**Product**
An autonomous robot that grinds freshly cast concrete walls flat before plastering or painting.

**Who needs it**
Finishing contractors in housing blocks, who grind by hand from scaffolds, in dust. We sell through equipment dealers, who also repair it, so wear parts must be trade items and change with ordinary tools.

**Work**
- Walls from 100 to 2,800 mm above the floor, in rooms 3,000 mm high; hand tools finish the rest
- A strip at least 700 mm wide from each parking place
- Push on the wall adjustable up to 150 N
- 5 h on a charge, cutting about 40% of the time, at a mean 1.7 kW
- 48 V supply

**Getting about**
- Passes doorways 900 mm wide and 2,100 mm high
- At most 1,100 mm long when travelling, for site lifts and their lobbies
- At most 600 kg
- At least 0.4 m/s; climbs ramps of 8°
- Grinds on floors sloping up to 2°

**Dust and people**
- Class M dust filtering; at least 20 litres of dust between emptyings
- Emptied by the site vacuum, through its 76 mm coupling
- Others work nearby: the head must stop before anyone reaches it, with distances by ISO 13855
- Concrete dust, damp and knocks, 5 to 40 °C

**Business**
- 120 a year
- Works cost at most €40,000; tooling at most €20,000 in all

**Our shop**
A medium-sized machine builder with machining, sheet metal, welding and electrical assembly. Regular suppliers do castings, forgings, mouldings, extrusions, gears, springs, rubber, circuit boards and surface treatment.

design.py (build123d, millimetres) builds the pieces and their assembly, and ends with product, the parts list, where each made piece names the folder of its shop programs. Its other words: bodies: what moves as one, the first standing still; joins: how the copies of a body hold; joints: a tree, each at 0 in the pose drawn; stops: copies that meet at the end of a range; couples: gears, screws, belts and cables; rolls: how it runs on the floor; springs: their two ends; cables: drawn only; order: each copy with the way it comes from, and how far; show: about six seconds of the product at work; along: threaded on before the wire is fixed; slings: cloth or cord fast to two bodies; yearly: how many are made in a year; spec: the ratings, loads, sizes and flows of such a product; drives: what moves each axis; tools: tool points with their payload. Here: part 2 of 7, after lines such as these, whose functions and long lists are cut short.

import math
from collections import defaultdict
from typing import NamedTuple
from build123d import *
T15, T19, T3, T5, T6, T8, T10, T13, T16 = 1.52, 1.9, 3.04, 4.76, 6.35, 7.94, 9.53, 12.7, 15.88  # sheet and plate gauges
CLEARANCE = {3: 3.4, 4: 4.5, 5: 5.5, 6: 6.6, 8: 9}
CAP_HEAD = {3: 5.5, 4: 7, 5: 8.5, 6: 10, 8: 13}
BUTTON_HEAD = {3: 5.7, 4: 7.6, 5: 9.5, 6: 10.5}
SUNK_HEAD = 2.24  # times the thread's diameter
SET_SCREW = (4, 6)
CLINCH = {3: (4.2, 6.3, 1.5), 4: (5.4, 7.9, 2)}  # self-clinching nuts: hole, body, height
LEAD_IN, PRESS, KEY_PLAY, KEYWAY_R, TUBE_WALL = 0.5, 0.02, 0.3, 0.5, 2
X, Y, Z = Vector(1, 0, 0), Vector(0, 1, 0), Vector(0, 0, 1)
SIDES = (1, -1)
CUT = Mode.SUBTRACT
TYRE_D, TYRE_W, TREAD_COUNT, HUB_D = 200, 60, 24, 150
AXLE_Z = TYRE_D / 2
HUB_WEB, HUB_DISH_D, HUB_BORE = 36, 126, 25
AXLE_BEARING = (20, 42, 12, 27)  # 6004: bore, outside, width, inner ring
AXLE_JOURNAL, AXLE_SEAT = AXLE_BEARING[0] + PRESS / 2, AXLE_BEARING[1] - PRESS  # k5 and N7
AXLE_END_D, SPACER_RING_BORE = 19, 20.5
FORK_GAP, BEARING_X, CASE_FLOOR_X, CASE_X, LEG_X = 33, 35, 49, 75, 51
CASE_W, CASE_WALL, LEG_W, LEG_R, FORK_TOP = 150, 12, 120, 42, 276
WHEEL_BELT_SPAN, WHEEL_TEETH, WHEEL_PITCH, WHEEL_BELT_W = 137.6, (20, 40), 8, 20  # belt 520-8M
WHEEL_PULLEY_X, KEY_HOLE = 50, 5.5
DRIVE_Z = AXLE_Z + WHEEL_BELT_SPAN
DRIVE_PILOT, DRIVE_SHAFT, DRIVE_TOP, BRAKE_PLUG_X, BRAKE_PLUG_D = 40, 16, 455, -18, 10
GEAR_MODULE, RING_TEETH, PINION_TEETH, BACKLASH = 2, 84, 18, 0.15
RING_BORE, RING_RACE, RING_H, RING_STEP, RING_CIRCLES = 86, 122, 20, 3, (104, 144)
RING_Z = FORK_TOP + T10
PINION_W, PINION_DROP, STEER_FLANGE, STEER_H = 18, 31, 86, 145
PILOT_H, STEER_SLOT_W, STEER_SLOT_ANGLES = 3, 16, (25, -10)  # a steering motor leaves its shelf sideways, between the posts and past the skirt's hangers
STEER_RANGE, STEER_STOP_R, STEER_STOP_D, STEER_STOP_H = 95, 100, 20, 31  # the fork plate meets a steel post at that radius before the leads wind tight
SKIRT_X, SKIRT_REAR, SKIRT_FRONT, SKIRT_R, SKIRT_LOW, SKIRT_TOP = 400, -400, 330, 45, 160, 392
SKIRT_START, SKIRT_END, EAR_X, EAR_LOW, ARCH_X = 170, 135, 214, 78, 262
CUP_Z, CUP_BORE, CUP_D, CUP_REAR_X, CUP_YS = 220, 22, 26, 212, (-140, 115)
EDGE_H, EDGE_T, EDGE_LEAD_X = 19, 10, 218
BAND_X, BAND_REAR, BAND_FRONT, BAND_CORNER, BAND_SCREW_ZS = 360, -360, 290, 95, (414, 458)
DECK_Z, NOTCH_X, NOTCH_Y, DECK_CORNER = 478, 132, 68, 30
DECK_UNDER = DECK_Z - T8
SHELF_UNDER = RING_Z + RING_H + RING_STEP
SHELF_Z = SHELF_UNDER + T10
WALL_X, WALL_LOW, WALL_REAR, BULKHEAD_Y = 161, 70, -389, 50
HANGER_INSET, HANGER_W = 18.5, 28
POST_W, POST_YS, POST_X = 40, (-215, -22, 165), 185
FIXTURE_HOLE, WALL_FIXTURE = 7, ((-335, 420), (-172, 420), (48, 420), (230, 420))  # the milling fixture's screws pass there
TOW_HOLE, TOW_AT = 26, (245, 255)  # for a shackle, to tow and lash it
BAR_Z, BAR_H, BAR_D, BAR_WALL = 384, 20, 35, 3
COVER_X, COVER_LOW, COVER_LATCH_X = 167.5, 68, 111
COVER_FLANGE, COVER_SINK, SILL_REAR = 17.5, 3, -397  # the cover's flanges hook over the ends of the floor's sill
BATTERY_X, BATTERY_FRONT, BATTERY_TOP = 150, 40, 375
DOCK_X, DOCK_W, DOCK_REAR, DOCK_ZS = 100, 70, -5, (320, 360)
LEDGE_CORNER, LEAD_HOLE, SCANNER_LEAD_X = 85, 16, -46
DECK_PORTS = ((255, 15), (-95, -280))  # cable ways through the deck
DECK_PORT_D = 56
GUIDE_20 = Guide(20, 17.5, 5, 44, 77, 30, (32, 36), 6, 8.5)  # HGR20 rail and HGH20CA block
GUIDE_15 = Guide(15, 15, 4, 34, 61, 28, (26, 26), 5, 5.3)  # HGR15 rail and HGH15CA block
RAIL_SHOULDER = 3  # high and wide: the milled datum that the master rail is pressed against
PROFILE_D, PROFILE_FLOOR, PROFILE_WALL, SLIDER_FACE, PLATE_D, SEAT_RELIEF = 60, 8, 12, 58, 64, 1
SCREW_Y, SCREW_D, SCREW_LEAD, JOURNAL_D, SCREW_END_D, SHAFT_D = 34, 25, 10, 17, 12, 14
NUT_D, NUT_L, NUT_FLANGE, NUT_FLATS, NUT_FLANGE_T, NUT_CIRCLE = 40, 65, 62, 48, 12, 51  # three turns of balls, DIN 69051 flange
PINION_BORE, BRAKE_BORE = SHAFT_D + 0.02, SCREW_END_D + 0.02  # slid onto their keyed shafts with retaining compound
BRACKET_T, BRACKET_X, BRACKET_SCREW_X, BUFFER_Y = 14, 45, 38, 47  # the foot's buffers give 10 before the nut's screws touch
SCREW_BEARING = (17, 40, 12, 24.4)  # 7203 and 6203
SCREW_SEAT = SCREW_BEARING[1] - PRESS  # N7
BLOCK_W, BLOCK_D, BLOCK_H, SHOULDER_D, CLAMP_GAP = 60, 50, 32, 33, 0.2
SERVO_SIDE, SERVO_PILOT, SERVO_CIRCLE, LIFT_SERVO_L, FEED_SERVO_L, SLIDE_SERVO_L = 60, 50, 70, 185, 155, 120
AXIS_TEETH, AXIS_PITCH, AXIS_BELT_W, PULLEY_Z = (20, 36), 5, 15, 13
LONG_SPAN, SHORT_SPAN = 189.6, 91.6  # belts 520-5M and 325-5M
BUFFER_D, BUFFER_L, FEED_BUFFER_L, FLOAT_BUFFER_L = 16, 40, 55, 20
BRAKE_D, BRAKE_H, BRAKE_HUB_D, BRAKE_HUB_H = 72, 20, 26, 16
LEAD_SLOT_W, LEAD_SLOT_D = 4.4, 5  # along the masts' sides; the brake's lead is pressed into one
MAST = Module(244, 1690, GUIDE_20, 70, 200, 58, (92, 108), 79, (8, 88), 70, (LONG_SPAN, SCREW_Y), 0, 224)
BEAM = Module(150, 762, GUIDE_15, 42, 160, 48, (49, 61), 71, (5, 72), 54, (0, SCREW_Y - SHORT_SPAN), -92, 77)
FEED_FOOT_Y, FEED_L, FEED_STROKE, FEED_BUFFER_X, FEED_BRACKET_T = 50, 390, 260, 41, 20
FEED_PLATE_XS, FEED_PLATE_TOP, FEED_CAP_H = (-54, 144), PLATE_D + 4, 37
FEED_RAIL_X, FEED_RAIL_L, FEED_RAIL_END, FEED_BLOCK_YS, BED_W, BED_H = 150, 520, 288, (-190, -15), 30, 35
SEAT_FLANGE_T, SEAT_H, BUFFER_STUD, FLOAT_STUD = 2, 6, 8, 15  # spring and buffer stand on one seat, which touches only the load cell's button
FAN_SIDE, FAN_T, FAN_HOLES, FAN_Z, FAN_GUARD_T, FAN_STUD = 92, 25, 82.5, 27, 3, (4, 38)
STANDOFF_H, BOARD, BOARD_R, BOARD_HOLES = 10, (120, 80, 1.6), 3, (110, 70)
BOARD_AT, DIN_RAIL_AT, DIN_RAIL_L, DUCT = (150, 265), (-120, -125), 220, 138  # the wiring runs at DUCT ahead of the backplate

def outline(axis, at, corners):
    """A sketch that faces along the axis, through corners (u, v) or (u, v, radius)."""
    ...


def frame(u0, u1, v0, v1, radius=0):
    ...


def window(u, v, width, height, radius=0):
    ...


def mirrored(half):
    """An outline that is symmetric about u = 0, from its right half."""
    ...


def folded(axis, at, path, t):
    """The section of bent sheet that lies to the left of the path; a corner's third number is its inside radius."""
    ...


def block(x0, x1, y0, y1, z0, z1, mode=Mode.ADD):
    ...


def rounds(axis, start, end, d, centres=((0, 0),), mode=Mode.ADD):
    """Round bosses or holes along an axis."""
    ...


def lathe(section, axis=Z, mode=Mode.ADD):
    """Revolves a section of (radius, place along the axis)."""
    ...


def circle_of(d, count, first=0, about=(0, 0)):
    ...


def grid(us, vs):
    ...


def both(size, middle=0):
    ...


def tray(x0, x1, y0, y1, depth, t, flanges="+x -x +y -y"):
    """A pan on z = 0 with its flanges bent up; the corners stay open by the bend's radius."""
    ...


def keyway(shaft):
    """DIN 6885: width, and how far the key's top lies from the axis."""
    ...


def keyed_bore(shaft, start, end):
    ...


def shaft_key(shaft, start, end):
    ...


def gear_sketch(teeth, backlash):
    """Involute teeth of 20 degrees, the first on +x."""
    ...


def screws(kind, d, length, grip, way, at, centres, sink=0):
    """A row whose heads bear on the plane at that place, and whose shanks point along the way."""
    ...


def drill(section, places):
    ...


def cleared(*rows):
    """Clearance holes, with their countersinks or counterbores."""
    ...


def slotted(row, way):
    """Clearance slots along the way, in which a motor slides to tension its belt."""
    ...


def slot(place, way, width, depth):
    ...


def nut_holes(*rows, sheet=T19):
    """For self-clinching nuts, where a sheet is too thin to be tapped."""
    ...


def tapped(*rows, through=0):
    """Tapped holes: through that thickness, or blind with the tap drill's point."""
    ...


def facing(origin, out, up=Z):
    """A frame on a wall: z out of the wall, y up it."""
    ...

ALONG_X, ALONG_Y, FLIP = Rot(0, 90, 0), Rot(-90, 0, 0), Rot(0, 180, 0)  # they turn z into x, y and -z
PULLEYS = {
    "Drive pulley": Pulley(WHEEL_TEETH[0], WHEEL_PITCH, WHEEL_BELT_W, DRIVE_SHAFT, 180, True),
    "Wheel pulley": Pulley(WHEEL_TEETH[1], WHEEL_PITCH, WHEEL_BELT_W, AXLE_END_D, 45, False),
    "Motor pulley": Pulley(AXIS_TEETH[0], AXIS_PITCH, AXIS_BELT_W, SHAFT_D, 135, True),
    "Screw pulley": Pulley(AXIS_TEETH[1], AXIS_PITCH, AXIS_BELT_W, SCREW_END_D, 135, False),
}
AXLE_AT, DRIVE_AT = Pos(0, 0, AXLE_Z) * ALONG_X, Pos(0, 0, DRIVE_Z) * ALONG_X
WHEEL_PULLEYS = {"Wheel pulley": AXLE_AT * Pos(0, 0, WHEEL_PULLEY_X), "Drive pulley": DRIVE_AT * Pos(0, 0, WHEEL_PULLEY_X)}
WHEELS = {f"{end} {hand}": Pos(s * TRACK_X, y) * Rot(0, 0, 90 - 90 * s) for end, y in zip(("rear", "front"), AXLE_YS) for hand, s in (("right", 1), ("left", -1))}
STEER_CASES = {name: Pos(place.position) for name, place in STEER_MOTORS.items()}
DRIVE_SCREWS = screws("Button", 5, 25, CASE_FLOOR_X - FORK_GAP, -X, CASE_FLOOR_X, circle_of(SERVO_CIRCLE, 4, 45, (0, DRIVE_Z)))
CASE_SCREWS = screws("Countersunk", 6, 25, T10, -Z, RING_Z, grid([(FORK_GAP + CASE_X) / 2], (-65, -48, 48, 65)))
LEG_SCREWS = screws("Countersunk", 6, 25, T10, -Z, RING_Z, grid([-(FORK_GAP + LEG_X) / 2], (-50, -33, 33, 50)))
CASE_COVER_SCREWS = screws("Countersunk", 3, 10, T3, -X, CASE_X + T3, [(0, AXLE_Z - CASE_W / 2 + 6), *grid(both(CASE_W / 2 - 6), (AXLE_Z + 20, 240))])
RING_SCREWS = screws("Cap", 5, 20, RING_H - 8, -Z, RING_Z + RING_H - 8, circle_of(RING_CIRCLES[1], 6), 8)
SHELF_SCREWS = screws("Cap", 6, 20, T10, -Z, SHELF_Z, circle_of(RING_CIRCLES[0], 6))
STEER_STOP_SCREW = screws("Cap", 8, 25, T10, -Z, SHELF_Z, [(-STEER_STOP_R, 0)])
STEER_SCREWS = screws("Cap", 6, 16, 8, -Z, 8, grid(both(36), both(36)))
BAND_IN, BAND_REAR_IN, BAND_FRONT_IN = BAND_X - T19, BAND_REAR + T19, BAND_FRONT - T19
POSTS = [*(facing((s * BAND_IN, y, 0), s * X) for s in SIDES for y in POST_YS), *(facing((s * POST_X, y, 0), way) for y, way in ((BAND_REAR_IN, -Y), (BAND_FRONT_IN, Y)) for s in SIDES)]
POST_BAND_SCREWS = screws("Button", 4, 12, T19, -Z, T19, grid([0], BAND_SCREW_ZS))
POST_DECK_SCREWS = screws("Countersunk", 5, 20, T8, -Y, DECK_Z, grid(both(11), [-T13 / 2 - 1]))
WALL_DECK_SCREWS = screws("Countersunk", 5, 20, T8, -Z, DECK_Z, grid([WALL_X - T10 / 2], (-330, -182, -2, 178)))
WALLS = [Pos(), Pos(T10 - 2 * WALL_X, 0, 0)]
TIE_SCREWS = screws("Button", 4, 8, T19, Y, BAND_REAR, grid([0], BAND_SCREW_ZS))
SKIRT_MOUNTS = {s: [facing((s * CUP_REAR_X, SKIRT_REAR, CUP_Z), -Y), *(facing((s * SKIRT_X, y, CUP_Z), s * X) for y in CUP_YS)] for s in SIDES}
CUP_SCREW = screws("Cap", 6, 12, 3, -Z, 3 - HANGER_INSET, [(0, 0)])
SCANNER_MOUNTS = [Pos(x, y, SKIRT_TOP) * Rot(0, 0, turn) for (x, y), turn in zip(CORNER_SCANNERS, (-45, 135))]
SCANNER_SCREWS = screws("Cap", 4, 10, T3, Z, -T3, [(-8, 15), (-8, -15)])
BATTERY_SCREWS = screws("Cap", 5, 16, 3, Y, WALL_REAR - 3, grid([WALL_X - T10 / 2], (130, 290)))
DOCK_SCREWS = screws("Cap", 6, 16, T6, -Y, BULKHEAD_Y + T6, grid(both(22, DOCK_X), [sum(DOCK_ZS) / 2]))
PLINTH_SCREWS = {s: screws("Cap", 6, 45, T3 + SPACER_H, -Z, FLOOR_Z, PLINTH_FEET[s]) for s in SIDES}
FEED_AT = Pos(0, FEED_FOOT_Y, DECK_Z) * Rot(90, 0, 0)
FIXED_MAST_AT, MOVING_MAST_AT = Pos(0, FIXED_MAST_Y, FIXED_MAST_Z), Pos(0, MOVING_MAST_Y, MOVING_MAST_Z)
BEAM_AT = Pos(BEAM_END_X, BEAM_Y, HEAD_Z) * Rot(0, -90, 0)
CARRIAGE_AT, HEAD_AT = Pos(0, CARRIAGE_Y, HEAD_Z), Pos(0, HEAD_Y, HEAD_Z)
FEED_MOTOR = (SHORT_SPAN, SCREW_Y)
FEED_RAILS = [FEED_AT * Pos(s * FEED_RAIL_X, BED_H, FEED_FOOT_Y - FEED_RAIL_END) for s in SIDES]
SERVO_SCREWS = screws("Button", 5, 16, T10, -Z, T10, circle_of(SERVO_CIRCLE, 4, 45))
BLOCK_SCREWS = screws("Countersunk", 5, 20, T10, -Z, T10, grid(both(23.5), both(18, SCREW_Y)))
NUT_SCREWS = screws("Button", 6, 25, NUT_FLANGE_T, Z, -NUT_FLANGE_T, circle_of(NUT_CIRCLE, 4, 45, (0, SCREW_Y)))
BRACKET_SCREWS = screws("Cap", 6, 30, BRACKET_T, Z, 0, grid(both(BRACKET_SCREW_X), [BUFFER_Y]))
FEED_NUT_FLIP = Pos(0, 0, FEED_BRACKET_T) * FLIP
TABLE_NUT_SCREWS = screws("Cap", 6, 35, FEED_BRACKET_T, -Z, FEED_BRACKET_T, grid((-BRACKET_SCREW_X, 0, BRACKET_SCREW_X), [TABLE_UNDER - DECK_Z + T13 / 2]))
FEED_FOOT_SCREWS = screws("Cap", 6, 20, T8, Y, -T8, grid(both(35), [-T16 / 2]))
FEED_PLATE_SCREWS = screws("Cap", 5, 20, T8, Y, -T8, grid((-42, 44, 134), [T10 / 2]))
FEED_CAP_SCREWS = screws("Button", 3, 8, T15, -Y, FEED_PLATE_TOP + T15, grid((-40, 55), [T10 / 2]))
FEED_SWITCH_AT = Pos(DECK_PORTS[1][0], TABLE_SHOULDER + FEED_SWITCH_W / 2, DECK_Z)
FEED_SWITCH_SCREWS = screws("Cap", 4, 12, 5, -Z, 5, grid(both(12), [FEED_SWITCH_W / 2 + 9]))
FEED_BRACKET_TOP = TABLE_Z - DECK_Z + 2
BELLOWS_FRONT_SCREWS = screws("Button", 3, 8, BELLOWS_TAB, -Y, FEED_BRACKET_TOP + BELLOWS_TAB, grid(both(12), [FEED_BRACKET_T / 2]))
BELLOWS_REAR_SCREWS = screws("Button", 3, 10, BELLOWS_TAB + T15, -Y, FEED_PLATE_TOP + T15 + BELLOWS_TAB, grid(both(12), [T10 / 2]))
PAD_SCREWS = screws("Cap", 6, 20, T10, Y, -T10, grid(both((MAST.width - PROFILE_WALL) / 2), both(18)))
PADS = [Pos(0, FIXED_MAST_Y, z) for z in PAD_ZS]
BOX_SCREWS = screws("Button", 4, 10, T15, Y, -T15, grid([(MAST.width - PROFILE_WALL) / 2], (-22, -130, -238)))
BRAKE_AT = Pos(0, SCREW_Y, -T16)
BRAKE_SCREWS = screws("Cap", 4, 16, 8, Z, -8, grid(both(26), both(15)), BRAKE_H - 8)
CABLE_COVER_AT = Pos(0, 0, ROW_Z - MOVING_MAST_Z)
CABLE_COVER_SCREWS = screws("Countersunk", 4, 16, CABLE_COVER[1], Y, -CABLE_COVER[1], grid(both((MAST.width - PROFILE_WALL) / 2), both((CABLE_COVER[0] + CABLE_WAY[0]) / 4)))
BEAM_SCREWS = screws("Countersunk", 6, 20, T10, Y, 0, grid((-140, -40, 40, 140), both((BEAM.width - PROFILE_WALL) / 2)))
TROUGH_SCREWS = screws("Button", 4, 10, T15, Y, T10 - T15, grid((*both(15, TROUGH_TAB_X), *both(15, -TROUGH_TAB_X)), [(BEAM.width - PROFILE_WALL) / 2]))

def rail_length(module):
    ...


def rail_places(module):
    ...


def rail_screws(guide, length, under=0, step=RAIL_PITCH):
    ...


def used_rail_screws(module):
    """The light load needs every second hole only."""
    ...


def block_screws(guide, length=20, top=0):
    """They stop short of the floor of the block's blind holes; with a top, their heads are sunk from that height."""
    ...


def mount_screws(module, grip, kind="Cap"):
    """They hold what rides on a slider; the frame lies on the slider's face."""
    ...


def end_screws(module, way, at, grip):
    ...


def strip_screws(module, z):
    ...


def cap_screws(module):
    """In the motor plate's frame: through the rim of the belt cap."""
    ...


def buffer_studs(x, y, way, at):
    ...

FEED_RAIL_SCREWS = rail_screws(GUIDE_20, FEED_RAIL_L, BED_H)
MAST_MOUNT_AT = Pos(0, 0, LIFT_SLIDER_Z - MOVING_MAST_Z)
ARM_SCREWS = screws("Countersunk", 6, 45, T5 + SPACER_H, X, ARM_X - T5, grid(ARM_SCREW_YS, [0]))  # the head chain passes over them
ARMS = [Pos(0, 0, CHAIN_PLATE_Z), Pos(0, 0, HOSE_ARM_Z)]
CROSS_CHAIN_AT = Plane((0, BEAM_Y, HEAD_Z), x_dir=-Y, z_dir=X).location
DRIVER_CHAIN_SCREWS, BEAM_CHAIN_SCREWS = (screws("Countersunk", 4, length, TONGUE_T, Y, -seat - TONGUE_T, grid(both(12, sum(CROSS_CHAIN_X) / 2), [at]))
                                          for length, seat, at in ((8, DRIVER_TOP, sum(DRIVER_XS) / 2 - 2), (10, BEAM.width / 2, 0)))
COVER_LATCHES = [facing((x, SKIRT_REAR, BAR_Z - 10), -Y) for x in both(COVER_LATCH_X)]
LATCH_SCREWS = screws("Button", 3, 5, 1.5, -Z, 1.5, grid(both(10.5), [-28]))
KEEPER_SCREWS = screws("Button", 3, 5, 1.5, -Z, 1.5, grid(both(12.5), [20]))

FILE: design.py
BOARD_PLACE = Pos(*BOARD_AT, STANDOFF_H - T3)
DIN_RAIL_SCREWS = screws("Button", 4, 8, 1, -Z, 1, grid(both(DIN_RAIL_L / 2 - 10), [0]))


def plate_screws(size):
    return screws("Button", 5, 10, T3, -Z, 0, grid(both(size[0] / 2 - 15), (*both(size[1] / 2 - 15), 0)))


def unit_screws(unit):
    return screws("Cap", 4, 10, 3, -Z, 3, grid([0], both(unit.height / 2 + 9)))


# ================================================================ standard parts
def make_screw(kind, d, length):
    r, tip = d / 2, 0.1 * d
    if kind == "Cap":
        rim, top = CAP_HEAD[d] / 2, d
        head = [(r, 0), (rim, 0), (rim, top - tip), (rim - tip, top)]
    elif kind == "Button":
        rim, top = BUTTON_HEAD[d] / 2, 0.55 * d
        head = [(r, 0), (rim, 0), (rim, 0.08 * d), (0.8 * rim, 0.36 * d), (0.5 * rim, top)]
    else:
        rim, top = SUNK_HEAD * d / 2, 0
        head = [(r, r - rim), (rim, 0)]
    with BuildPart() as screw:
        lathe([(0, -length), (r - tip, -length), (r, tip - length), *head, (0, top)])
        extrude(outline(Z, top, circle_of(0.72 * d, 6)), -0.4 * d, mode=CUT)
    return screw.part


def clinch_nut(d):
    hole, body, height = CLINCH[d]
    with BuildPart() as nut:
        lathe([(d / 2, -0.9), (hole / 2, -0.9), (hole / 2, 0), (body / 2, 0), (body / 2, height), (d / 2, height)])
    return nut.part


def make_clinch_nut_m3():
    return clinch_nut(3)


def make_clinch_nut_m4():
    return clinch_nut(4)


def make_fan_stud():
    r, length = FAN_STUD[0] / 2, FAN_STUD[1]
    with BuildPart() as stud:
        lathe([(0, 0), (r, 0), (r, length - 0.45), (r - 0.45, length), (0, length)])
    return stud.part


def make_fan_nut():
    with BuildPart() as nut:
        extrude(outline(Z, 0, circle_of(8.08, 6)), 3.2)
        rounds(Z, 0, 5, 6.4)
        rounds(Z, 0, 5, FAN_STUD[0], mode=CUT)
    return nut.part


def bearing_ring(size, inner):
    bore, outside, width, parting = size
    with BuildPart() as ring:
        rounds(Z, 0, width, parting if inner else outside)
        rounds(Z, 0, width, bore if inner else parting + 0.2, mode=CUT)
    return ring.part


def make_axle_bearing_inner():
    return bearing_ring(AXLE_BEARING, True)


def make_axle_bearing_outer():
    return bearing_ring(AXLE_BEARING, False)


def make_thrust_bearing_inner():
    return bearing_ring(SCREW_BEARING, True)


def make_thrust_bearing_outer():
    return bearing_ring(SCREW_BEARING, False)


def make_foot_bearing_inner():
    return bearing_ring(SCREW_BEARING, True)


def make_foot_bearing_outer():
    return bearing_ring(SCREW_BEARING, False)


def pulley_d(teeth, pitch):
    return teeth * pitch / math.pi - (1.37 if pitch == 8 else 1.14)


def pulley(name):
    teeth, pitch, belt_w, shaft, _, flanged = PULLEYS[name]
    d, width, (hole, wall) = pulley_d(teeth, pitch), belt_w + 4, PULLEYS[name].thread()
    with BuildPart() as wheel:
        rounds(Z, 0, width, d)
        rounds(Z, 0, width, 0.6 * pitch, circle_of(d - 0.2 * pitch, teeth), CUT)
        for z in (0, width - 1.5) * flanged:
            rounds(Z, z, z + 1.5, d + 6)
        keyed_bore(shaft, 0, width)
        tapped(hole, through=wall)
    return wheel.part


def make_set_screw():
    r, length = SET_SCREW[0] / 2, SET_SCREW[1]
    with BuildPart() as screw:
        lathe([(0, -length), (r - 0.45, -length), (r, 0.45 - length), (r, 0), (0, 0)])
        extrude(outline(Z, 0, circle_of(2.3, 6)), -2.3, mode=CUT)
    return screw.part


def belt(teeth, pitch, width, span):
    """From the large pulley at the origin to the small one on +x."""
    small, large = (pulley_d(n, pitch) / 2 for n in teeth)
    with BuildPart() as band:
        for grow, mode in ((0.33 * pitch, Mode.ADD), (0, CUT)):
            lean = math.acos((large - small) / span)
            rim = lambda x, r, a: Vector(x + (r + grow) * math.cos(a), (r + grow) * math.sin(a), 2)
            arcs = [Edge.make_three_point_arc(*(rim(0, large, a) for a in (lean, math.pi, -lean))), Edge.make_three_point_arc(*(rim(span, small, a) for a in (-lean, 0, lean)))]
            runs = [Edge.make_line(rim(0, large, a), rim(span, small, a)) for a in (lean, -lean)]
            extrude(Face(Wire(arcs + runs)), width, dir=Z, mode=mode)
    return band.part


def servo_body(start, end, centre=(0, 0)):
    half, corner = SERVO_SIDE / 2, 3
    extrude(outline(Z, start, frame(centre[0] - half, centre[0] + half, centre[1] - half, centre[1] + half, corner)), end - start)


def sleeve(outside, bore, length):
    with BuildPart() as tube:
        rounds(Z, 0, length, outside)
        rounds(Z, 0, length, bore, mode=CUT)
    return tube.part


# ================================================================ wheel module
def make_tyre():
    """A solid tyre with a herringbone tread, bonded to the hub."""
    r, half = TYRE_D / 2, TYRE_W / 2
    with BuildPart() as tyre:
        lathe([(HUB_D / 2 + 0.05, -half), (r, -half, 7), (r, half, 7), (HUB_D / 2 + 0.05, half)], X)
        grooves = [Rot(360 * (k + 0.25 + 0.25 * s) / TREAD_COUNT, 0, 0) * Pos(s * 18, 0, r) * Rot(0, 0, s * 25) for k in range(TREAD_COUNT) for s in SIDES]
        with Locations(*grooves):
            Box(34, 5, 8, mode=CUT)
    return tyre.part


def make_hub():
    r, half, web = HUB_D / 2, TYRE_W / 2, HUB_WEB / 2
    side = [(HUB_BORE / 2, web - LEAD_IN), (HUB_BORE / 2 + LEAD_IN, web), (HUB_DISH_D / 2, web), (HUB_DISH_D / 2, half), (r - 1, half), (r, half - 1)]
    with BuildPart() as hub:
        lathe(side + [(c[0], -c[1]) for c in reversed(side)])
        block(0, keyway(HUB_BORE)[1] + KEY_PLAY, -4, 4, -web, web, CUT)
    return hub.part


AXLE_KEYS = ((HUB_BORE, -14, 14), (AXLE_END_D, WHEEL_PULLEY_X + 1, CASE_X + 3))  # shaft, from, to; the pulley's keyway runs out at the axle's end


def make_axle():
    seat, collar, web, end = AXLE_JOURNAL / 2, AXLE_BEARING[3] / 2, HUB_WEB / 2, CASE_X - 1
    hub, tip, far = HUB_BORE / 2 - 0.01, AXLE_END_D / 2, BEARING_X + AXLE_BEARING[2]
    with BuildPart() as axle:
        lathe([(0, -far), (seat - LEAD_IN, -far), (seat, LEAD_IN - far), (seat, 0.5 - web), (hub - LEAD_IN, 0.5 - web), (hub, 1 - web), (hub, web), (collar + 1.5, web), (collar + 1.5, BEARING_X - 3),
               (collar - 0.3, BEARING_X - 3), (collar - 0.3, BEARING_X), (seat, BEARING_X), (seat, WHEEL_PULLEY_X - LEAD_IN), (tip, WHEEL_PULLEY_X), (tip, end - LEAD_IN), (tip - LEAD_IN, end), (0, end)])
        for shaft, start, stop in AXLE_KEYS:  # DIN 6885 keyways
            width, top = keyway(shaft)
            extrude(outline(X, top - min(width, 7), frame(-width / 2, width / 2, start, stop, width / 2)), 10, mode=CUT)
    return axle.part


def key(shaft, start, stop, round_ends=True):
    width, top = keyway(shaft)
    with BuildPart() as bar:
        extrude(outline(X, top - min(width, 7), frame(-width / 2, width / 2, start, stop, width / 2 * round_ends)), min(width, 7))
    return bar.part


def make_hub_key():
    return key(*AXLE_KEYS[0])


def make_pulley_key():
    """It bears over all its length: 72 MPa at the rated torque, and 93 under the brake."""
    shaft, start, _ = AXLE_KEYS[1]
    return key(shaft, start + keyway(shaft)[0] / 2, CASE_X - 1, round_ends=False)


def make_axle_spacer():
    return sleeve(AXLE_BEARING[3] - 1, SPACER_RING_BORE, BEARING_X - HUB_WEB / 2)


def case_outline(x):
    return outline(X, x, [(-CASE_W / 2, AXLE_Z - CASE_W / 2, CASE_W / 2), (CASE_W / 2, AXLE_Z - CASE_W / 2, CASE_W / 2), (CASE_W / 2, FORK_TOP), (-CASE_W / 2, FORK_TOP)])


def bearing_seat(side):
    """The axle bearing goes in from the wheel's side. The case's stops on its shoulder; the leg's has room for the tolerances."""
    r, floor = AXLE_SEAT / 2, BEARING_X + AXLE_BEARING[2] - FORK_GAP + 2
    depth = floor - (2 if side > 0 else 1.5)
    drill([(0, 0), (r + LEAD_IN, 0), (r, -LEAD_IN), (r, -depth), (r - 4, -depth), (r - 4, -floor), (0, -floor)], [facing((side * FORK_GAP, 0, AXLE_Z), -side * X)])


def make_gear_case():
    inner = CASE_W / 2 - CASE_WALL
    with BuildPart() as case:
        extrude(case_outline(FORK_GAP), CASE_X - FORK_GAP)
        extrude(outline(X, CASE_FLOOR_X, mirrored([(inner, AXLE_Z - inner, inner), (inner, AXLE_Z + 30, 40), (36, DRIVE_Z - 10, 40), (36, FORK_TOP - 5, 8)])), CASE_X - CASE_FLOOR_X, mode=CUT)
        bearing_seat(1)
        slot(DRIVE_AT * Pos(0, 0, CASE_FLOOR_X), Z, DRIVE_PILOT, DRIVE_SCREWS.grip)
        drill([(0, 0), (KEY_HOLE / 2, 0), (KEY_HOLE / 2, -60), (0, -60)], [place * PULLEYS[name].radial(CASE_W / 2 + 5) for name, place in WHEEL_PULLEYS.items()])  # for the set screws' key
        slotted(DRIVE_SCREWS, Z)
        tapped(CASE_SCREWS, CASE_COVER_SCREWS)
    return case.part


def make_case_plug():
    with BuildPart() as plug_of:
        lathe([(0, -6), (KEY_HOLE / 2 - LEAD_IN, -6), (KEY_HOLE / 2 + PRESS, -5), (KEY_HOLE / 2 + PRESS, 0), (4, 0), (4, 1), (0, 1)])
    return plug_of.part


def make_case_cover():
    with BuildPart() as cover:
        extrude(case_outline(CASE_X), T3)
        cleared(CASE_COVER_SCREWS)
    return cover.part


def make_fork_leg():
    with BuildPart() as leg:
        extrude(outline(X, -LEG_X, mirrored([(LEG_R, AXLE_Z - LEG_R, LEG_R), (LEG_R, AXLE_Z + 40, 60), (LEG_W / 2, FORK_TOP - 45, 60), (LEG_W / 2, FORK_TOP)])), LEG_X - FORK_GAP)
        bearing_seat(-1)
        tapped(LEG_SCREWS)
    return leg.part


def make_fork_plate():
    with BuildPart() as plate:
        extrude(outline(Z, FORK_TOP, [(-82, -CASE_W / 2, 55), (CASE_X + 6, -CASE_W / 2, 6), (CASE_X + 6, CASE_W / 2, 6), (-82, CASE_W / 2, 55)]), T10)
        rounds(Z, FORK_TOP, RING_Z, RING_BORE, mode=CUT)
        cleared(CASE_SCREWS, LEG_SCREWS)
        tapped(RING_SCREWS, through=T10)
    return plate.part


def make_wheel_motor():
    """Servo, brake and encoder stand upright on the right-angle gearbox."""
    half = SERVO_SIDE / 2 + 1
    with BuildPart() as motor:
        block(-half, FORK_GAP, -half, half, DRIVE_Z - half, DRIVE_Z + half)
        rounds(X, FORK_GAP, FORK_GAP + 4, DRIVE_PILOT - 0.04, [(0, DRIVE_Z)])
        rounds(Z, DRIVE_Z + half, SHELF_Z + 8, 2 * half)
        extrude(outline(Z, SHELF_Z + 8, window(0, 0, SERVO_SIDE, SERVO_SIDE, 8)), DRIVE_TOP - SHELF_Z - 28)
        rounds(Z, DRIVE_TOP - 20, DRIVE_TOP - 12, 54)
        rounds(Z, DRIVE_TOP - 12, DRIVE_TOP, 16, grid([0], both(11)))  # power and encoder plugs
        rounds(Z, DRIVE_TOP - 12, DRIVE_TOP, BRAKE_PLUG_D, [(BRAKE_PLUG_X, 0)])
        rounds(X, 0, FORK_GAP + 4, DRIVE_SHAFT + 0.1, [(0, DRIVE_Z)], CUT)
        tapped(DRIVE_SCREWS)
    return motor.part


def keyed_shaft(d, start, end, key_from):
    with BuildPart() as shaft:
        lathe([(0, start), (d / 2, start), (d / 2, end - LEAD_IN), (d / 2 - LEAD_IN, end), (0, end)])
        shaft_key(d, key_from, end - 2)
    return shaft.part


def make_wheel_motor_shaft():
    return keyed_shaft(DRIVE_SHAFT, 0.1, CASE_X - 2, WHEEL_PULLEY_X + 2)


def make_drive_pulley():
    return pulley("Drive pulley")


def make_wheel_pulley():
    return pulley("Wheel pulley")


def make_wheel_belt():
    return belt(WHEEL_TEETH, WHEEL_PITCH, WHEEL_BELT_W, WHEEL_BELT_SPAN)


def make_slewing_gear():
    with BuildPart() as ring:
        extrude(gear_sketch(RING_TEETH, BACKLASH).moved(Pos(0, 0, RING_Z)), RING_H)
        rounds(Z, RING_Z, RING_Z + RING_H, RING_RACE + 0.1, mode=CUT)
        cleared(RING_SCREWS)
    return ring.part


def make_slewing_race():
    with BuildPart() as ring:
        rounds(Z, RING_Z + RING_STEP, SHELF_UNDER, RING_RACE)
        rounds(Z, RING_Z, SHELF_UNDER, RING_BORE, mode=CUT)
        tapped(SHELF_SCREWS)
    return ring.part


def make_steering_motor():
    """Servo and planetary gearbox; the flange lies on z = 0."""
    with BuildPart() as motor:
        extrude(outline(Z, 0, window(0, 0, STEER_FLANGE, STEER_FLANGE, 7)), STEER_SCREWS.grip)
        rounds(Z, -PILOT_H, 0, SERVO_PILOT - 0.04)
        rounds(Z, 0, 62, SERVO_SIDE)
        extrude(outline(Z, 62, window(0, 0, SERVO_SIDE, SERVO_SIDE, 8)), STEER_H - 62)
        rounds(X, 0, SERVO_SIDE / 2 + 14, 16, grid([0], (STEER_H - 15, STEER_H - 40)))  # plugs
        rounds(Z, -PILOT_H, 30, SHAFT_D + 0.1, mode=CUT)
        cleared(STEER_SCREWS)
    return motor.part


def make_steering_motor_shaft():
    return keyed_shaft(SHAFT_D, -29.9, PINION_DROP, PINION_DROP - PINION_W + 1)


def make_steering_pinion():
    width, top = keyway(SHAFT_D)
    with BuildPart() as pinion:
        extrude(gear_sketch(PINION_TEETH, BACKLASH), PINION_W)
        rounds(Z, 0, PINION_W, PINION_BORE, mode=CUT)
        extrude(outline(Z, 0, frame(0, top + KEYWAY_R, -width / 2, width / 2, KEYWAY_R)), PINION_W, mode=CUT)  # round corners for the quench
    return pinion.part


def make_steering_stop():
    r, low = STEER_STOP_D / 2, SHELF_UNDER - STEER_STOP_H
    with BuildPart() as post:
        lathe([(0, low), (r - LEAD_IN, low), (r, low + LEAD_IN), (r, SHELF_UNDER - LEAD_IN), (r - LEAD_IN, SHELF_UNDER), (0, SHELF_UNDER)])
        tapped(STEER_STOP_SCREW.on(Pos(STEER_STOP_R, 0)))
    return post.part


# ================================================================ chassis
def make_chassis_wall():
    x = WALL_X - T10
    with BuildPart() as wall:
        extrude(outline(X, x, [(WALL_REAR, WALL_LOW), (BULKHEAD_Y + 40, WALL_LOW), (BAND_FRONT_IN - 2, 250), (BAND_FRONT_IN - 2, DECK_UNDER), (BAND_REAR_IN, DECK_UNDER), (BAND_REAR_IN, BAR_Z), (WALL_REAR, BAR_Z)]), T10)
        for y, length in ((-255, 110), (-57, 176), (120, 110)):  # cable ways
            extrude(outline(X, x, window(y, 405, length, 56, 20)), T10, mode=CUT)
        rounds(X, x, WALL_X, TOW_HOLE, [TOW_AT], CUT)
        rounds(X, x, WALL_X, FIXTURE_HOLE, WALL_FIXTURE, CUT)
        tapped(WALL_DECK_SCREWS, BATTERY_SCREWS)
    return wall.part


def make_wheel_shelf():
    """To change a steering motor, skirt and band come off and the deck stays on: the motor is unscrewed, lifted off its pilot, drawn out of mesh and slid out with its shaft in the slot."""
    edge, rear, front = SKIRT_X - HANGER_INSET, SKIRT_REAR + HANGER_INSET, SKIRT_FRONT - HANGER_INSET
    right = [name for name in WHEELS if "right" in name]
    with BuildPart() as shelf:
        extrude(outline(Z, SHELF_UNDER, [(WALL_X, rear), (edge, rear, 30), (edge, front, 30), (WALL_X, front)]), T10)
        for name, angle in zip(right, STEER_SLOT_ANGLES):
            rounds(Z, SHELF_UNDER, SHELF_Z, RING_BORE, [tuple(WHEELS[name].position)[:2]], CUT)
            rounds(Z, SHELF_UNDER, SHELF_Z, SERVO_PILOT + 0.2, [tuple(STEER_CASES[name].position)[:2]], CUT)
            extrude(outline(Z, 0, frame(0, edge - WALL_X, *both(STEER_SLOT_W / 2))).moved(STEER_CASES[name] * Rot(0, 0, angle)), -T10, mode=CUT)
            cleared(SHELF_SCREWS.on(WHEELS[name]), STEER_STOP_SCREW.on(WHEELS[name]))
            tapped(STEER_SCREWS.on(STEER_CASES[name]), through=T10)
    return shelf.part


def make_bulkhead():
    with BuildPart() as plate:
        extrude(outline(Y, BULKHEAD_Y, frame(T10 - WALL_X, WALL_X - T10, WALL_LOW + T5, DECK_UNDER - 40)), T6)
        cleared(DOCK_SCREWS)
    return plate.part


def make_battery_floor():
    """Its sill reaches out behind the walls, and carries the cover."""
    inside, end = WALL_X - T10, COVER_X + 1.5
    with BuildPart() as plate:
        extrude(outline(Z, WALL_LOW, mirrored([(end, SILL_REAR, 2), (end, WALL_REAR, 2), (inside, WALL_REAR), (inside, BULKHEAD_Y + 15)])), T5)
    return plate.part


def make_rear_tie():
    with BuildPart() as plate:
        extrude(outline(Y, BAND_REAR_IN, frame(T10 - WALL_X, WALL_X - T10, BAR_Z, DECK_UNDER - 1)), T5)
        tapped(TIE_SCREWS, through=T5)
    return plate.part


def make_latch_bar():
    with BuildPart() as bar:
        extrude(outline(X, -COVER_X, frame(SKIRT_REAR, SKIRT_REAR + BAR_D, BAR_Z, BAR_Z + BAR_H, BAR_WALL + 1)), 2 * COVER_X)
        extrude(outline(X, -COVER_X, frame(SKIRT_REAR + BAR_WALL, SKIRT_REAR + BAR_D - BAR_WALL, BAR_Z + BAR_WALL, BAR_Z + BAR_H - BAR_WALL, 1)), 2 * COVER_X, mode=CUT)
        tapped(KEEPER_SCREWS.on(*COVER_LATCHES), through=BAR_WALL)
    return bar.part


def make_deck_post():
    with BuildPart() as post:
        block(-POST_W / 2, POST_W / 2, SHELF_Z, DECK_UNDER, -T13, 0)
        tapped(POST_BAND_SCREWS, through=T13)
        tapped(POST_DECK_SCREWS)
    return post.part

def make_skirt_hanger():
    with BuildPart() as hanger:
        extrude(outline(Z, -HANGER_INSET - T10, [(-HANGER_W / 2, -18, 8), (HANGER_W / 2, -18, 8), (HANGER_W / 2, SHELF_UNDER - CUP_Z), (-HANGER_W / 2, SHELF_UNDER - CUP_Z)]), T10)
        tapped(CUP_SCREW, through=T10)
    return hanger.part


def make_deck():
    x, cut = BAND_X, BAND_CORNER
    with BuildPart() as deck:
        extrude(outline(Z, DECK_UNDER, [(-x, BAND_REAR, 4), (x - cut, BAND_REAR, 4), (x, BAND_REAR + cut, 4), (x, BAND_FRONT, 4), (NOTCH_X, BAND_FRONT, 2), (NOTCH_X, NOTCH_Y, 5), (-NOTCH_X, NOTCH_Y, 5),
                                        (-NOTCH_X, BAND_FRONT, 2), (DECK_CORNER - x, BAND_FRONT, 4), (-x, BAND_FRONT - DECK_CORNER, 4)]), T8)
        rounds(Z, DECK_UNDER, DECK_Z, DECK_PORT_D, DECK_PORTS, CUT)
        cleared(POST_DECK_SCREWS.on(*POSTS), WALL_DECK_SCREWS.on(*WALLS), FEED_FOOT_SCREWS.on(FEED_AT), FEED_PLATE_SCREWS.on(FEED_AT * Pos(0, 0, FEED_L)))
        tapped(FEED_RAIL_SCREWS.on(*FEED_RAILS), FEED_SWITCH_SCREWS.on(FEED_SWITCH_AT), *PLINTH_SCREWS.values(), through=T8)
    return deck.part


def band(path, *rows):
    with BuildPart() as strip:
        extrude(folded(Z, SKIRT_TOP + 0.5, path, T19), DECK_UNDER - SKIRT_TOP - 1)
        cleared(*rows)
    return strip.part


def make_left_band():
    return band([(-WALL_X, BAND_FRONT), (BAND_CORNER - BAND_X, BAND_FRONT), (-BAND_X, BAND_FRONT - BAND_CORNER), (-BAND_X, BAND_REAR)], POST_BAND_SCREWS.on(*POSTS))


def make_rear_band():
    return band([(0.5 - BAND_IN, BAND_REAR), (BAND_X - BAND_CORNER, BAND_REAR), (BAND_X - 2, BAND_REAR + BAND_CORNER - 2)], POST_BAND_SCREWS.on(*POSTS), TIE_SCREWS)


def make_right_band():
    return band([(BAND_X, BAND_REAR + BAND_CORNER + 1), (BAND_X, BAND_FRONT), (WALL_X, BAND_FRONT)], POST_BAND_SCREWS.on(*POSTS))


def make_right_skirt():
    r = SKIRT_R - T19
    with BuildPart() as skirt:
        extrude(folded(Z, SKIRT_LOW, [(SKIRT_START, SKIRT_REAR), (SKIRT_X, SKIRT_REAR, r), (SKIRT_X, SKIRT_FRONT, r), (SKIRT_END, SKIRT_FRONT)], T19), SKIRT_TOP - SKIRT_LOW)
        extrude(outline(Y, SKIRT_REAR, [(SKIRT_START, EAR_LOW), (EAR_X, EAR_LOW, 5), (EAR_X, SKIRT_LOW, ARCH_X - EAR_X - 8), (ARCH_X, SKIRT_LOW), (ARCH_X, SKIRT_LOW + 5), (SKIRT_START, SKIRT_LOW + 5)]), T19)
        rounds(Y, SKIRT_FRONT - T19, SKIRT_FRONT, 7, [(EDGE_LEAD_X, SKIRT_LOW + EDGE_H / 2)], CUT)  # for the safety edge's lead
        drill([(0, 0), (CUP_BORE / 2, 0), (CUP_BORE / 2, -T19), (0, -T19)], SKIRT_MOUNTS[1])
    return skirt.part


def make_left_skirt():
    with BuildPart() as skirt:
        add(make_right_skirt())
        mirror(about=Plane.YZ, mode=Mode.REPLACE)
    return skirt.part


def ledge(side):
    x, rear, front, r = SKIRT_X - T19, SKIRT_REAR + T19, SKIRT_FRONT - T19, SKIRT_R - T19
    a, b, c, cut = BAND_X - 1, BAND_REAR + 1, BAND_FRONT - 1, LEDGE_CORNER
    corners = [(SKIRT_START, rear), (x, rear, r), (x, front, r), (SKIRT_END, front), (SKIRT_END, c), (a - cut, c), (a, c - cut), (a, b + cut), (a - cut, b), (SKIRT_START, b)]
    mount = SCANNER_MOUNTS[side < 0]
    with BuildPart() as plate:
        extrude(outline(Z, SKIRT_TOP - T3, [(side * p[0], *p[1:]) for p in corners]), T3)
        cleared(SCANNER_SCREWS.on(mount))
        rounds(Z, SKIRT_TOP - T3, SKIRT_TOP, LEAD_HOLE, [tuple((mount * Pos(SCANNER_LEAD_X, 0)).position)[:2]], CUT)
    return plate.part


def make_right_ledge():
    return ledge(1)


def make_left_ledge():
    return ledge(-1)


def make_screw_cup():
    floor = CUP_SCREW.grip - HANGER_INSET
    with BuildPart() as cup:
        lathe([(CLEARANCE[6] / 2, -HANGER_INSET), (CUP_D / 2, -HANGER_INSET), (CUP_D / 2, -T19), (CUP_BORE / 2, -T19), (CUP_BORE / 2, floor), (CLEARANCE[6] / 2, floor)])
    return cup.part


def make_right_safety_edge():
    rear, front = SKIRT_REAR, SKIRT_FRONT
    with BuildPart() as edge:
        with BuildLine(Plane.XY.offset(SKIRT_LOW)):
            FilletPolyline((SKIRT_START, rear), (SKIRT_X, rear), (SKIRT_X, front), (SKIRT_END, front), radius=SKIRT_R)
        sweep(outline(X, SKIRT_START, [(rear, SKIRT_LOW), (rear, SKIRT_LOW + EDGE_H), (rear - EDGE_T, SKIRT_LOW + EDGE_H, 7), (rear - EDGE_T, SKIRT_LOW, 7)]))
    return edge.part


def make_left_safety_edge():
    with BuildPart() as edge:
        add(make_right_safety_edge())
        mirror(about=Plane.YZ, mode=Mode.REPLACE)
    return edge.part


COVER_AT = Plane((0, SKIRT_REAR, 0), x_dir=-X, z_dir=Y).location  # z into the robot, y up


def make_battery_cover():
    """Its flanges hook over the floor's sill, and the latches pull it up against their bar. Unlatched, it sinks onto the sill, tilts out and lifts off."""
    with BuildPart() as cover:
        tray(-COVER_X, COVER_X, COVER_LOW, BAR_Z, COVER_FLANGE, T19, "+x -x")
        for s in SIDES:
            block(s * (COVER_X - 2 * T19 - 1), s * COVER_X, COVER_LOW, WALL_LOW + T5 + COVER_SINK, 0, WALL_REAR - SKIRT_REAR + 1.5, CUT)
        nut_holes(LATCH_SCREWS.on(*COVER_LATCHES).seen_from(COVER_AT))
    return cover.part


def make_battery():
    """It is charged in place; for service it is drawn out onto a trolley at the height of its floor."""
    floor, ear = WALL_LOW + T5, WALL_X + 1
    with BuildPart() as battery:
        extrude(outline(Z, floor, frame(-BATTERY_X, BATTERY_X, WALL_REAR, BATTERY_FRONT, 6)), BATTERY_TOP - floor)
        extrude(outline(Y, WALL_REAR, frame(-ear, ear, floor + 25, BATTERY_TOP - 55, 6)), -BATTERY_SCREWS.grip)
        extrude(outline(Y, WALL_REAR - 3, window(0, 240, 130, 70, 12)), 45, mode=CUT)  # grip
        rounds(X, -66, 66, 12, [(WALL_REAR + 3, 246)])  # its bar handle
        extrude(outline(Y, WALL_REAR - 3, window(0, 160, 56, 26, 4)), 25, mode=CUT)  # charging socket, behind the cover
        block(*both(DOCK_W / 2 + 3, DOCK_X), DOCK_REAR, BATTERY_FRONT, DOCK_ZS[0] - 3, BATTERY_TOP, CUT)  # its contacts face the dock
        extrude(outline(Z, DOCK_ZS[0] - 3, [(DOCK_X + s * (DOCK_W / 2 + flare), y) for s, flare, y in ((1, 3, BATTERY_FRONT - 10), (1, 7, BATTERY_FRONT), (-1, 7, BATTERY_FRONT), (-1, 3, BATTERY_FRONT - 10))]), BATTERY_TOP - DOCK_ZS[0] + 3, mode=CUT)  # lead-in
        cleared(BATTERY_SCREWS.on(*WALLS))
    return battery.part


def make_battery_dock():
    """The pack plugs in as it slides home; the contacts float in this housing."""
    with BuildPart() as dock:
        extrude(outline(Y, DOCK_REAR, frame(*sorted(both(DOCK_W / 2, DOCK_X)), *DOCK_ZS, 4)), BULKHEAD_Y - DOCK_REAR)
        tapped(DOCK_SCREWS)
    return dock.part


def make_corner_scanner():
    with BuildPart() as scanner:
        extrude(outline(Z, 0, window(0, 0, 60, 60, 12)), 42)
        tapped(SCANNER_SCREWS)
    return scanner.part


def make_corner_scanner_window():
    with BuildPart() as head:
        lathe([(0, 42), (24, 42), (19, 80), (17, 84), (0, 84)])
    return head.part


def make_toggle_latch():
    """Lever and bail, closed; the seam of the battery cover and its bar lies on y = 10."""
    with BuildPart() as latch:
        extrude(outline(Z, 0, window(0, -28, 29, 14, 4)), 1.5)
        extrude(outline(X, -6, [(-52, 0), (-10, 0), (-10, 11, 3), (-30, 11, 10), (-52, 4)]), 12)
        extrude(outline(Z, 5, frame(-9, 9, -24, 24, 5)), 2.5)
        extrude(outline(Z, 5, frame(-6.5, 6.5, -10, 21.5, 2.5)), 2.5, mode=CUT)
        cleared(LATCH_SCREWS)
    return latch.part


def make_latch_keeper():
    with BuildPart() as keeper:
        extrude(outline(Z, 0, window(0, 20, 33, 13, 4)), 1.5)
        extrude(outline(X, -4, [(14, 0), (21.5, 0), (21.5, 12, 2), (18, 12, 1)]), 8)
        cleared(KEEPER_SCREWS)
    return keeper.part


# ================================================================ linear axes
def rail_section(guide, play=0):
    r, h = guide.size / 2 + play, guide.height + play
    return mirrored([(r, 0), (r, 0.3 * h), (r - 2.5, 0.45 * h), (r - 2.5, 0.6 * h), (r, 0.75 * h), (r, h)])


def rail(guide, length):
    with BuildPart() as bar:
        extrude(outline(Z, 0, rail_section(guide)), length)
        cleared(rail_screws(guide, length))
    return bar.part


def guide_block(guide):
    half = guide.block_l / 2
    with BuildPart() as carriage:
        block(-guide.block_w / 2, guide.block_w / 2, 4.5, guide.block_top, 12 - half, half - 12)
        block(1 - guide.block_w / 2, guide.block_w / 2 - 1, 4.5, guide.block_top - 1, -half, half)  # end caps and wipers
        extrude(outline(Z, -half, rail_section(guide, 0.03)), guide.block_l, mode=CUT)
        tapped(block_screws(guide), through=guide.thread)
    return carriage.part


def make_mast_rail():
    return rail(GUIDE_20, rail_length(MAST))


def make_beam_rail():
    return rail(GUIDE_15, rail_length(BEAM))


def make_feed_rail():
    return rail(GUIDE_20, FEED_RAIL_L)


def make_rail_block():
    return guide_block(GUIDE_20)


def make_beam_rail_block():
    return guide_block(GUIDE_15)


def ball_screw(length, braked=False):
    journal, tip, seat, end = (JOURNAL_D + PRESS / 2) / 2, SCREW_END_D / 2, length - 2 * SCREW_BEARING[2], length + PULLEY_Z + AXIS_BELT_W + 4
    low = -T16 - BRAKE_HUB_H
    stub = [(0, low), (tip - LEAD_IN, low), (tip, low + LEAD_IN), (tip, -13)] if braked else [(0, -13)]
    with BuildPart() as screw:
        lathe([*stub, (journal - LEAD_IN, -13), (journal, LEAD_IN - 13), (journal, 0), (12, 0), (12, 3), (SCREW_D / 2, 3), (SCREW_D / 2, seat - 3), (12, seat - 3), (12, seat), (journal, seat),
               (journal, length + PULLEY_Z), (tip, length + PULLEY_Z), (tip, end - LEAD_IN), (tip - LEAD_IN, end), (0, end)])
        shaft_key(SCREW_END_D, length + PULLEY_Z + 2, end - 2)
        if braked:
            shaft_key(SCREW_END_D, low + 2, -T16)
    return screw.part


def locknut_thread(length):
    return [{"male": True, "d": JOURNAL_D, "pitch": 1, "from": [0, 0, length - 1], "to": [0, 0, length + PULLEY_Z]}]


def make_mast_ball_screw():
    return ball_screw(MAST.length, braked=True)


def make_beam_ball_screw():
    return ball_screw(BEAM.length)


def make_feed_ball_screw():
    return ball_screw(FEED_L)


def ball_nut():
    with BuildPart() as nut:
        rounds(Z, -NUT_FLANGE_T, 0, NUT_FLANGE, [(0, SCREW_Y)])
        block(-NUT_FLANGE, NUT_FLANGE, SCREW_Y - NUT_FLATS / 2, SCREW_Y + NUT_FLATS / 2, -NUT_FLANGE_T, 0, Mode.INTERSECT)
        rounds(Z, 0, NUT_L - NUT_FLANGE_T, NUT_D - 0.04, [(0, SCREW_Y)])
        rounds(Z, -NUT_FLANGE_T, NUT_L, SCREW_D + 0.1, [(0, SCREW_Y)], CUT)
        cleared(NUT_SCREWS)
    return nut.part


def make_mast_ball_nut():
    return ball_nut()


def make_beam_ball_nut():
    return ball_nut()


def make_feed_ball_nut():
    return ball_nut()


def make_locknut():
    with BuildPart() as nut:
        lathe([(JOURNAL_D / 2, 0), (12, 0), (12, 1), (14, 2), (14, 10), (JOURNAL_D / 2, 10)])
        with PolarLocations(14, 4):
            Box(4, 4, 10, align=(Align.CENTER, Align.CENTER, Align.MIN), mode=CUT)
    return nut.part


def make_screw_brake():
    """Its springs close it when the power fails, or when its pulses no longer agree with the servo's encoder: a broken belt drops the load by some 20."""
    with BuildPart() as brake:
        lathe([(0, -BRAKE_H), (BRAKE_D / 2, -BRAKE_H, 1), (BRAKE_D / 2, 0), (0, 0)])
        rounds(X, 0, BRAKE_D / 2 + 8, 10, [(0, -BRAKE_H / 2)])  # plug
        rounds(Z, -BRAKE_HUB_H - 2, 0, BRAKE_HUB_D + 0.6, mode=CUT)
        cleared(BRAKE_SCREWS)
    return brake.part


def make_screw_brake_hub():
    with BuildPart() as hub:
        rounds(Z, -BRAKE_HUB_H, 0, BRAKE_HUB_D)
        keyed_bore(SCREW_END_D, -BRAKE_HUB_H, 0)
        rounds(Z, -BRAKE_HUB_H, 0, BRAKE_BORE, mode=CUT)
    return hub.part


def nut_bore(depth):
    drill([(0, 0), (NUT_D / 2 + LEAD_IN, 0), (NUT_D / 2, -LEAD_IN), (NUT_D / 2, -depth), (0, -depth)], [Pos(0, SCREW_Y) * FLIP])


def make_nut_bracket():
    with BuildPart() as bracket:
        extrude(outline(Z, 0, mirrored([(29, 9.5, 4), (29, 36, 7), (BRACKET_X, 36, 4), (BRACKET_X, SLIDER_FACE + 0.5, 4)])), BRACKET_T)
        nut_bore(BRACKET_T)
        tapped(NUT_SCREWS, through=BRACKET_T)
        cleared(BRACKET_SCREWS)
    return bracket.part


def make_feed_nut_bracket():
    with BuildPart() as bracket:
        extrude(outline(Z, 0, frame(-50, 50, 6, FEED_BRACKET_TOP, 4)), FEED_BRACKET_T)
        nut_bore(FEED_BRACKET_T)
        tapped(NUT_SCREWS, through=FEED_BRACKET_T)
        tapped(BELLOWS_FRONT_SCREWS)
        cleared(TABLE_NUT_SCREWS.on(FEED_NUT_FLIP))
    return bracket.part


def make_bearing_block():
    """It hangs just clear of the motor plate, which lies on z = 0 and clamps the outer rings."""
    r, depth = SCREW_SEAT / 2, 2 * SCREW_BEARING[2]
    with BuildPart() as housing:
        extrude(outline(Z, -BLOCK_H, window(0, SCREW_Y, BLOCK_W, BLOCK_D, 3)), BLOCK_H - CLAMP_GAP)
        drill([(0, -CLAMP_GAP), (r + LEAD_IN, -CLAMP_GAP), (r, -CLAMP_GAP - LEAD_IN), (r, -depth), (SHOULDER_D / 2, -depth), (SHOULDER_D / 2, -BLOCK_H), (0, -BLOCK_H)], [Pos(0, SCREW_Y)])
        tapped(BLOCK_SCREWS)
    return housing.part


def motor_plate_holes(motor):
    way = Vector(motor[0], motor[1] - SCREW_Y).normalized()
    rounds(Z, 0, T10, SHOULDER_D, [(0, SCREW_Y)], CUT)
    slot(Pos(*motor, T10), way, SERVO_PILOT + 0.3, T10)
    slotted(SERVO_SCREWS.on(Pos(*motor)), way)
    cleared(BLOCK_SCREWS)


def motor_plate(module):
    """The cover strip lies in the notch of its front edge."""
    left, front, strip = -module.width / 2 - 2, PLATE_D + 2, module.riser[0]
    notch = [(strip + 8, front), (strip - 1.5, PROFILE_D), (1.5 - strip, PROFILE_D), (-strip - 8, front)]
    with BuildPart() as plate:
        extrude(outline(Z, 0, [(left, module.back, 3), (module.reach, module.back, 3), (module.reach, front, 3), *notch, (left, front, 3)]), T10)
        motor_plate_holes(module.motor)
        cleared(end_screws(module, -Z, T10, T10))
        tapped(buffer_studs(module.buffer_x, BUFFER_Y, Z, 0), through=T10)
        tapped(strip_screws(module, T10 / 2), *cap_screws(module))
    return plate.part


def make_mast_motor_plate():
    return motor_plate(MAST)


def make_beam_motor_plate():
    return motor_plate(BEAM)


def make_feed_motor_plate():
    with BuildPart() as plate:
        extrude(outline(Z, 0, frame(*FEED_PLATE_XS, 0, FEED_PLATE_TOP, 3)), T10)
        motor_plate_holes(FEED_MOTOR)
        tapped(buffer_studs(FEED_BUFFER_X, SCREW_Y, Z, 0), through=T10)
        tapped(FEED_PLATE_SCREWS, FEED_CAP_SCREWS, BELLOWS_REAR_SCREWS)
    return plate.part


def foot_seat():
    """H7, and deeper than the bearing: the outer ring slides as the aluminium grows against the screw."""
    r, depth = SCREW_BEARING[1] / 2, SCREW_BEARING[2] + 1.5
    drill([(0, 0), (r + LEAD_IN, 0), (r, -LEAD_IN), (r, -depth), (SHOULDER_D / 2, -depth), (SHOULDER_D / 2, -T16), (0, -T16)], [Pos(0, SCREW_Y)])


def foot(module):
    half = module.width / 2 + 2
    with BuildPart() as plate:
        extrude(outline(Z, 0, frame(-half, half, 0, PROFILE_D, 2)), -T16)
        foot_seat()
        cleared(end_screws(module, Z, -T16, T16))
        tapped(buffer_studs(module.buffer_x, BUFFER_Y, -Z, 0), through=T16)
        tapped(strip_screws(module, -T16 / 2))
        if module is MAST:
            tapped(BRAKE_SCREWS.on(BRAKE_AT), through=T16)
            for s in SIDES:  # for the brake's lead
                extrude(outline(Z, 0, [(s * half, PROFILE_D / 2 - 9), (s * half, PROFILE_D / 2 + 9), (s * (half - 14), PROFILE_D / 2, 4)]), -T16, mode=CUT)
    return plate.part


def make_mast_foot():
    return foot(MAST)


def make_beam_foot():
    return foot(BEAM)


def make_feed_foot():
    with BuildPart() as plate:
        extrude(outline(Z, 0, frame(-54, 54, 0, PROFILE_D, 2)), -T16)
        foot_seat()
        tapped(buffer_studs(FEED_BUFFER_X, SCREW_Y, -Z, 0), through=T16)
        tapped(FEED_FOOT_SCREWS)
    return plate.part


def buffer(length, stud=BUFFER_STUD):
    with BuildPart() as pad:
        lathe([(0, -stud), (3, -stud), (3, 0), (BUFFER_D / 2, 0), (BUFFER_D / 2, length, 2), (0, length)])
    return pad.part


def make_buffer():
    return buffer(BUFFER_L)


def make_feed_buffer():
    return buffer(FEED_BUFFER_L)


def make_float_buffer():
    return buffer(FLOAT_BUFFER_L, FLOAT_STUD)


def servo(length, brake=0):
    """A brake of that length lies behind the plugs."""
    with BuildPart() as motor:
        servo_body(-16, 0)
        extrude(outline(Z, -16, window(0, 0, SERVO_SIDE, SERVO_SIDE, 10)), 36 - length)
        rounds(Z, -length, 20 - length, 56)  # encoder cap
        rounds(X, 0, SERVO_SIDE / 2 + 14, 16, grid([0], (brake + 32 - length, brake + 56 - length)))  # encoder and power plugs
        rounds(Z, 0, 3, SERVO_PILOT - 0.04)
        rounds(Z, -40, 3, SHAFT_D + 0.1, mode=CUT)
        tapped(SERVO_SCREWS)
    return motor.part


def make_lift_servo():
    return servo(LIFT_SERVO_L)


def make_feed_servo():
    return servo(FEED_SERVO_L, FEED_SERVO_L - SLIDE_SERVO_L)


def make_slide_servo():
    return servo(SLIDE_SERVO_L)


def servo_shaft():
    return keyed_shaft(SHAFT_D, -39.9, PULLEY_Z + AXIS_BELT_W + 4, PULLEY_Z + 2)


def make_lift_servo_shaft():
    return servo_shaft()


def make_feed_servo_shaft():
    return servo_shaft()


def make_slide_servo_shaft():
    return servo_shaft()


def make_motor_pulley():
    return pulley("Motor pulley")


def make_screw_pulley():
    return pulley("Screw pulley")


def make_long_belt():
    return belt(AXIS_TEETH, AXIS_PITCH, AXIS_BELT_W, LONG_SPAN)


def make_short_belt():
    return belt(AXIS_TEETH, AXIS_PITCH, AXIS_BELT_W, SHORT_SPAN)


def profile_section(module, stock=0, side_stock=0):
    """An open channel with grooves on its back and sides, and a shoulder for the master rail. It is extruded with that stock on the rails' seats and on the shoulder."""
    half, inner, floor = module.width / 2, module.width / 2 - PROFILE_WALL, PROFILE_FLOOR
    near, far = module.rail_x - module.guide.size / 2, module.rail_x + module.guide.size / 2
    back = [p for x in ((36, 90) if module is MAST else (20,)) for p in ((x - 2, 0), (x - 1, 1), (x + 1, 1), (x + 2, 0))]
    high, low = both(LEAD_SLOT_W / 2, PROFILE_D / 2)
    side = [(half, low), (half - LEAD_SLOT_D, low), (half - LEAD_SLOT_D, high), (half, high)] if module is MAST else [(half, 28), (half - 1, 29), (half - 1, 31), (half, 32)]
    right = [*back, (half - 1, 0), (half, 1), *side, (half, PROFILE_D - 1), (half - 1, PROFILE_D), (inner, PROFILE_D), (inner, floor + 1), (inner - 1, floor)]
    top, root, seat = floor + RAIL_SHOULDER, floor - SEAT_RELIEF, floor + stock
    shoulder = [(near + 2 * SEAT_RELIEF, seat), (near + 2 * SEAT_RELIEF, root), (near, root), *[(near, floor), (near + side_stock, seat)] * bool(side_stock), (near + side_stock, top), (near - RAIL_SHOULDER, top), (near - RAIL_SHOULDER, floor)]
    seats = [(far, floor), (far, seat), *shoulder, (-near, floor), (-near, seat), (-far, seat), (-far, floor)] if stock else shoulder
    return [*right, *seats, *mirrored(right)[len(right):]]


def profile(module, blind, clear=(), through_wall=()):
    with BuildPart() as channel:
        extrude(outline(Z, 0, profile_section(module)), module.length)
        tapped(used_rail_screws(module).on(*rail_places(module)), through=PROFILE_FLOOR)
        tapped(end_screws(module, Z, -T16, T16), end_screws(module, -Z, module.length + T10, T10), *blind)
        tapped(*through_wall, through=PROFILE_WALL)
        cleared(*clear)
    return channel.part


def make_fixed_mast():
    return profile(MAST, [PAD_SCREWS.on(*PADS).seen_from(FIXED_MAST_AT), BOX_SCREWS.on(Pos(0, 0, MAST.length))])


def make_moving_mast():
    return profile(MAST, [BOX_SCREWS.on(Pos(0, 0, MAST.length)), CABLE_COVER_SCREWS.on(CABLE_COVER_AT)], [mount_screws(MAST, PROFILE_FLOOR).on(MAST_MOUNT_AT)], [ARM_SCREWS.on(*ARMS).seen_from(MOVING_MAST_AT)])


def make_beam():
    return profile(BEAM, [row.on(CARRIAGE_AT).seen_from(BEAM_AT) for row in (BEAM_SCREWS, TROUGH_SCREWS)], through_wall=[BEAM_CHAIN_SCREWS.on(CROSS_CHAIN_AT).seen_from(BEAM_AT)])
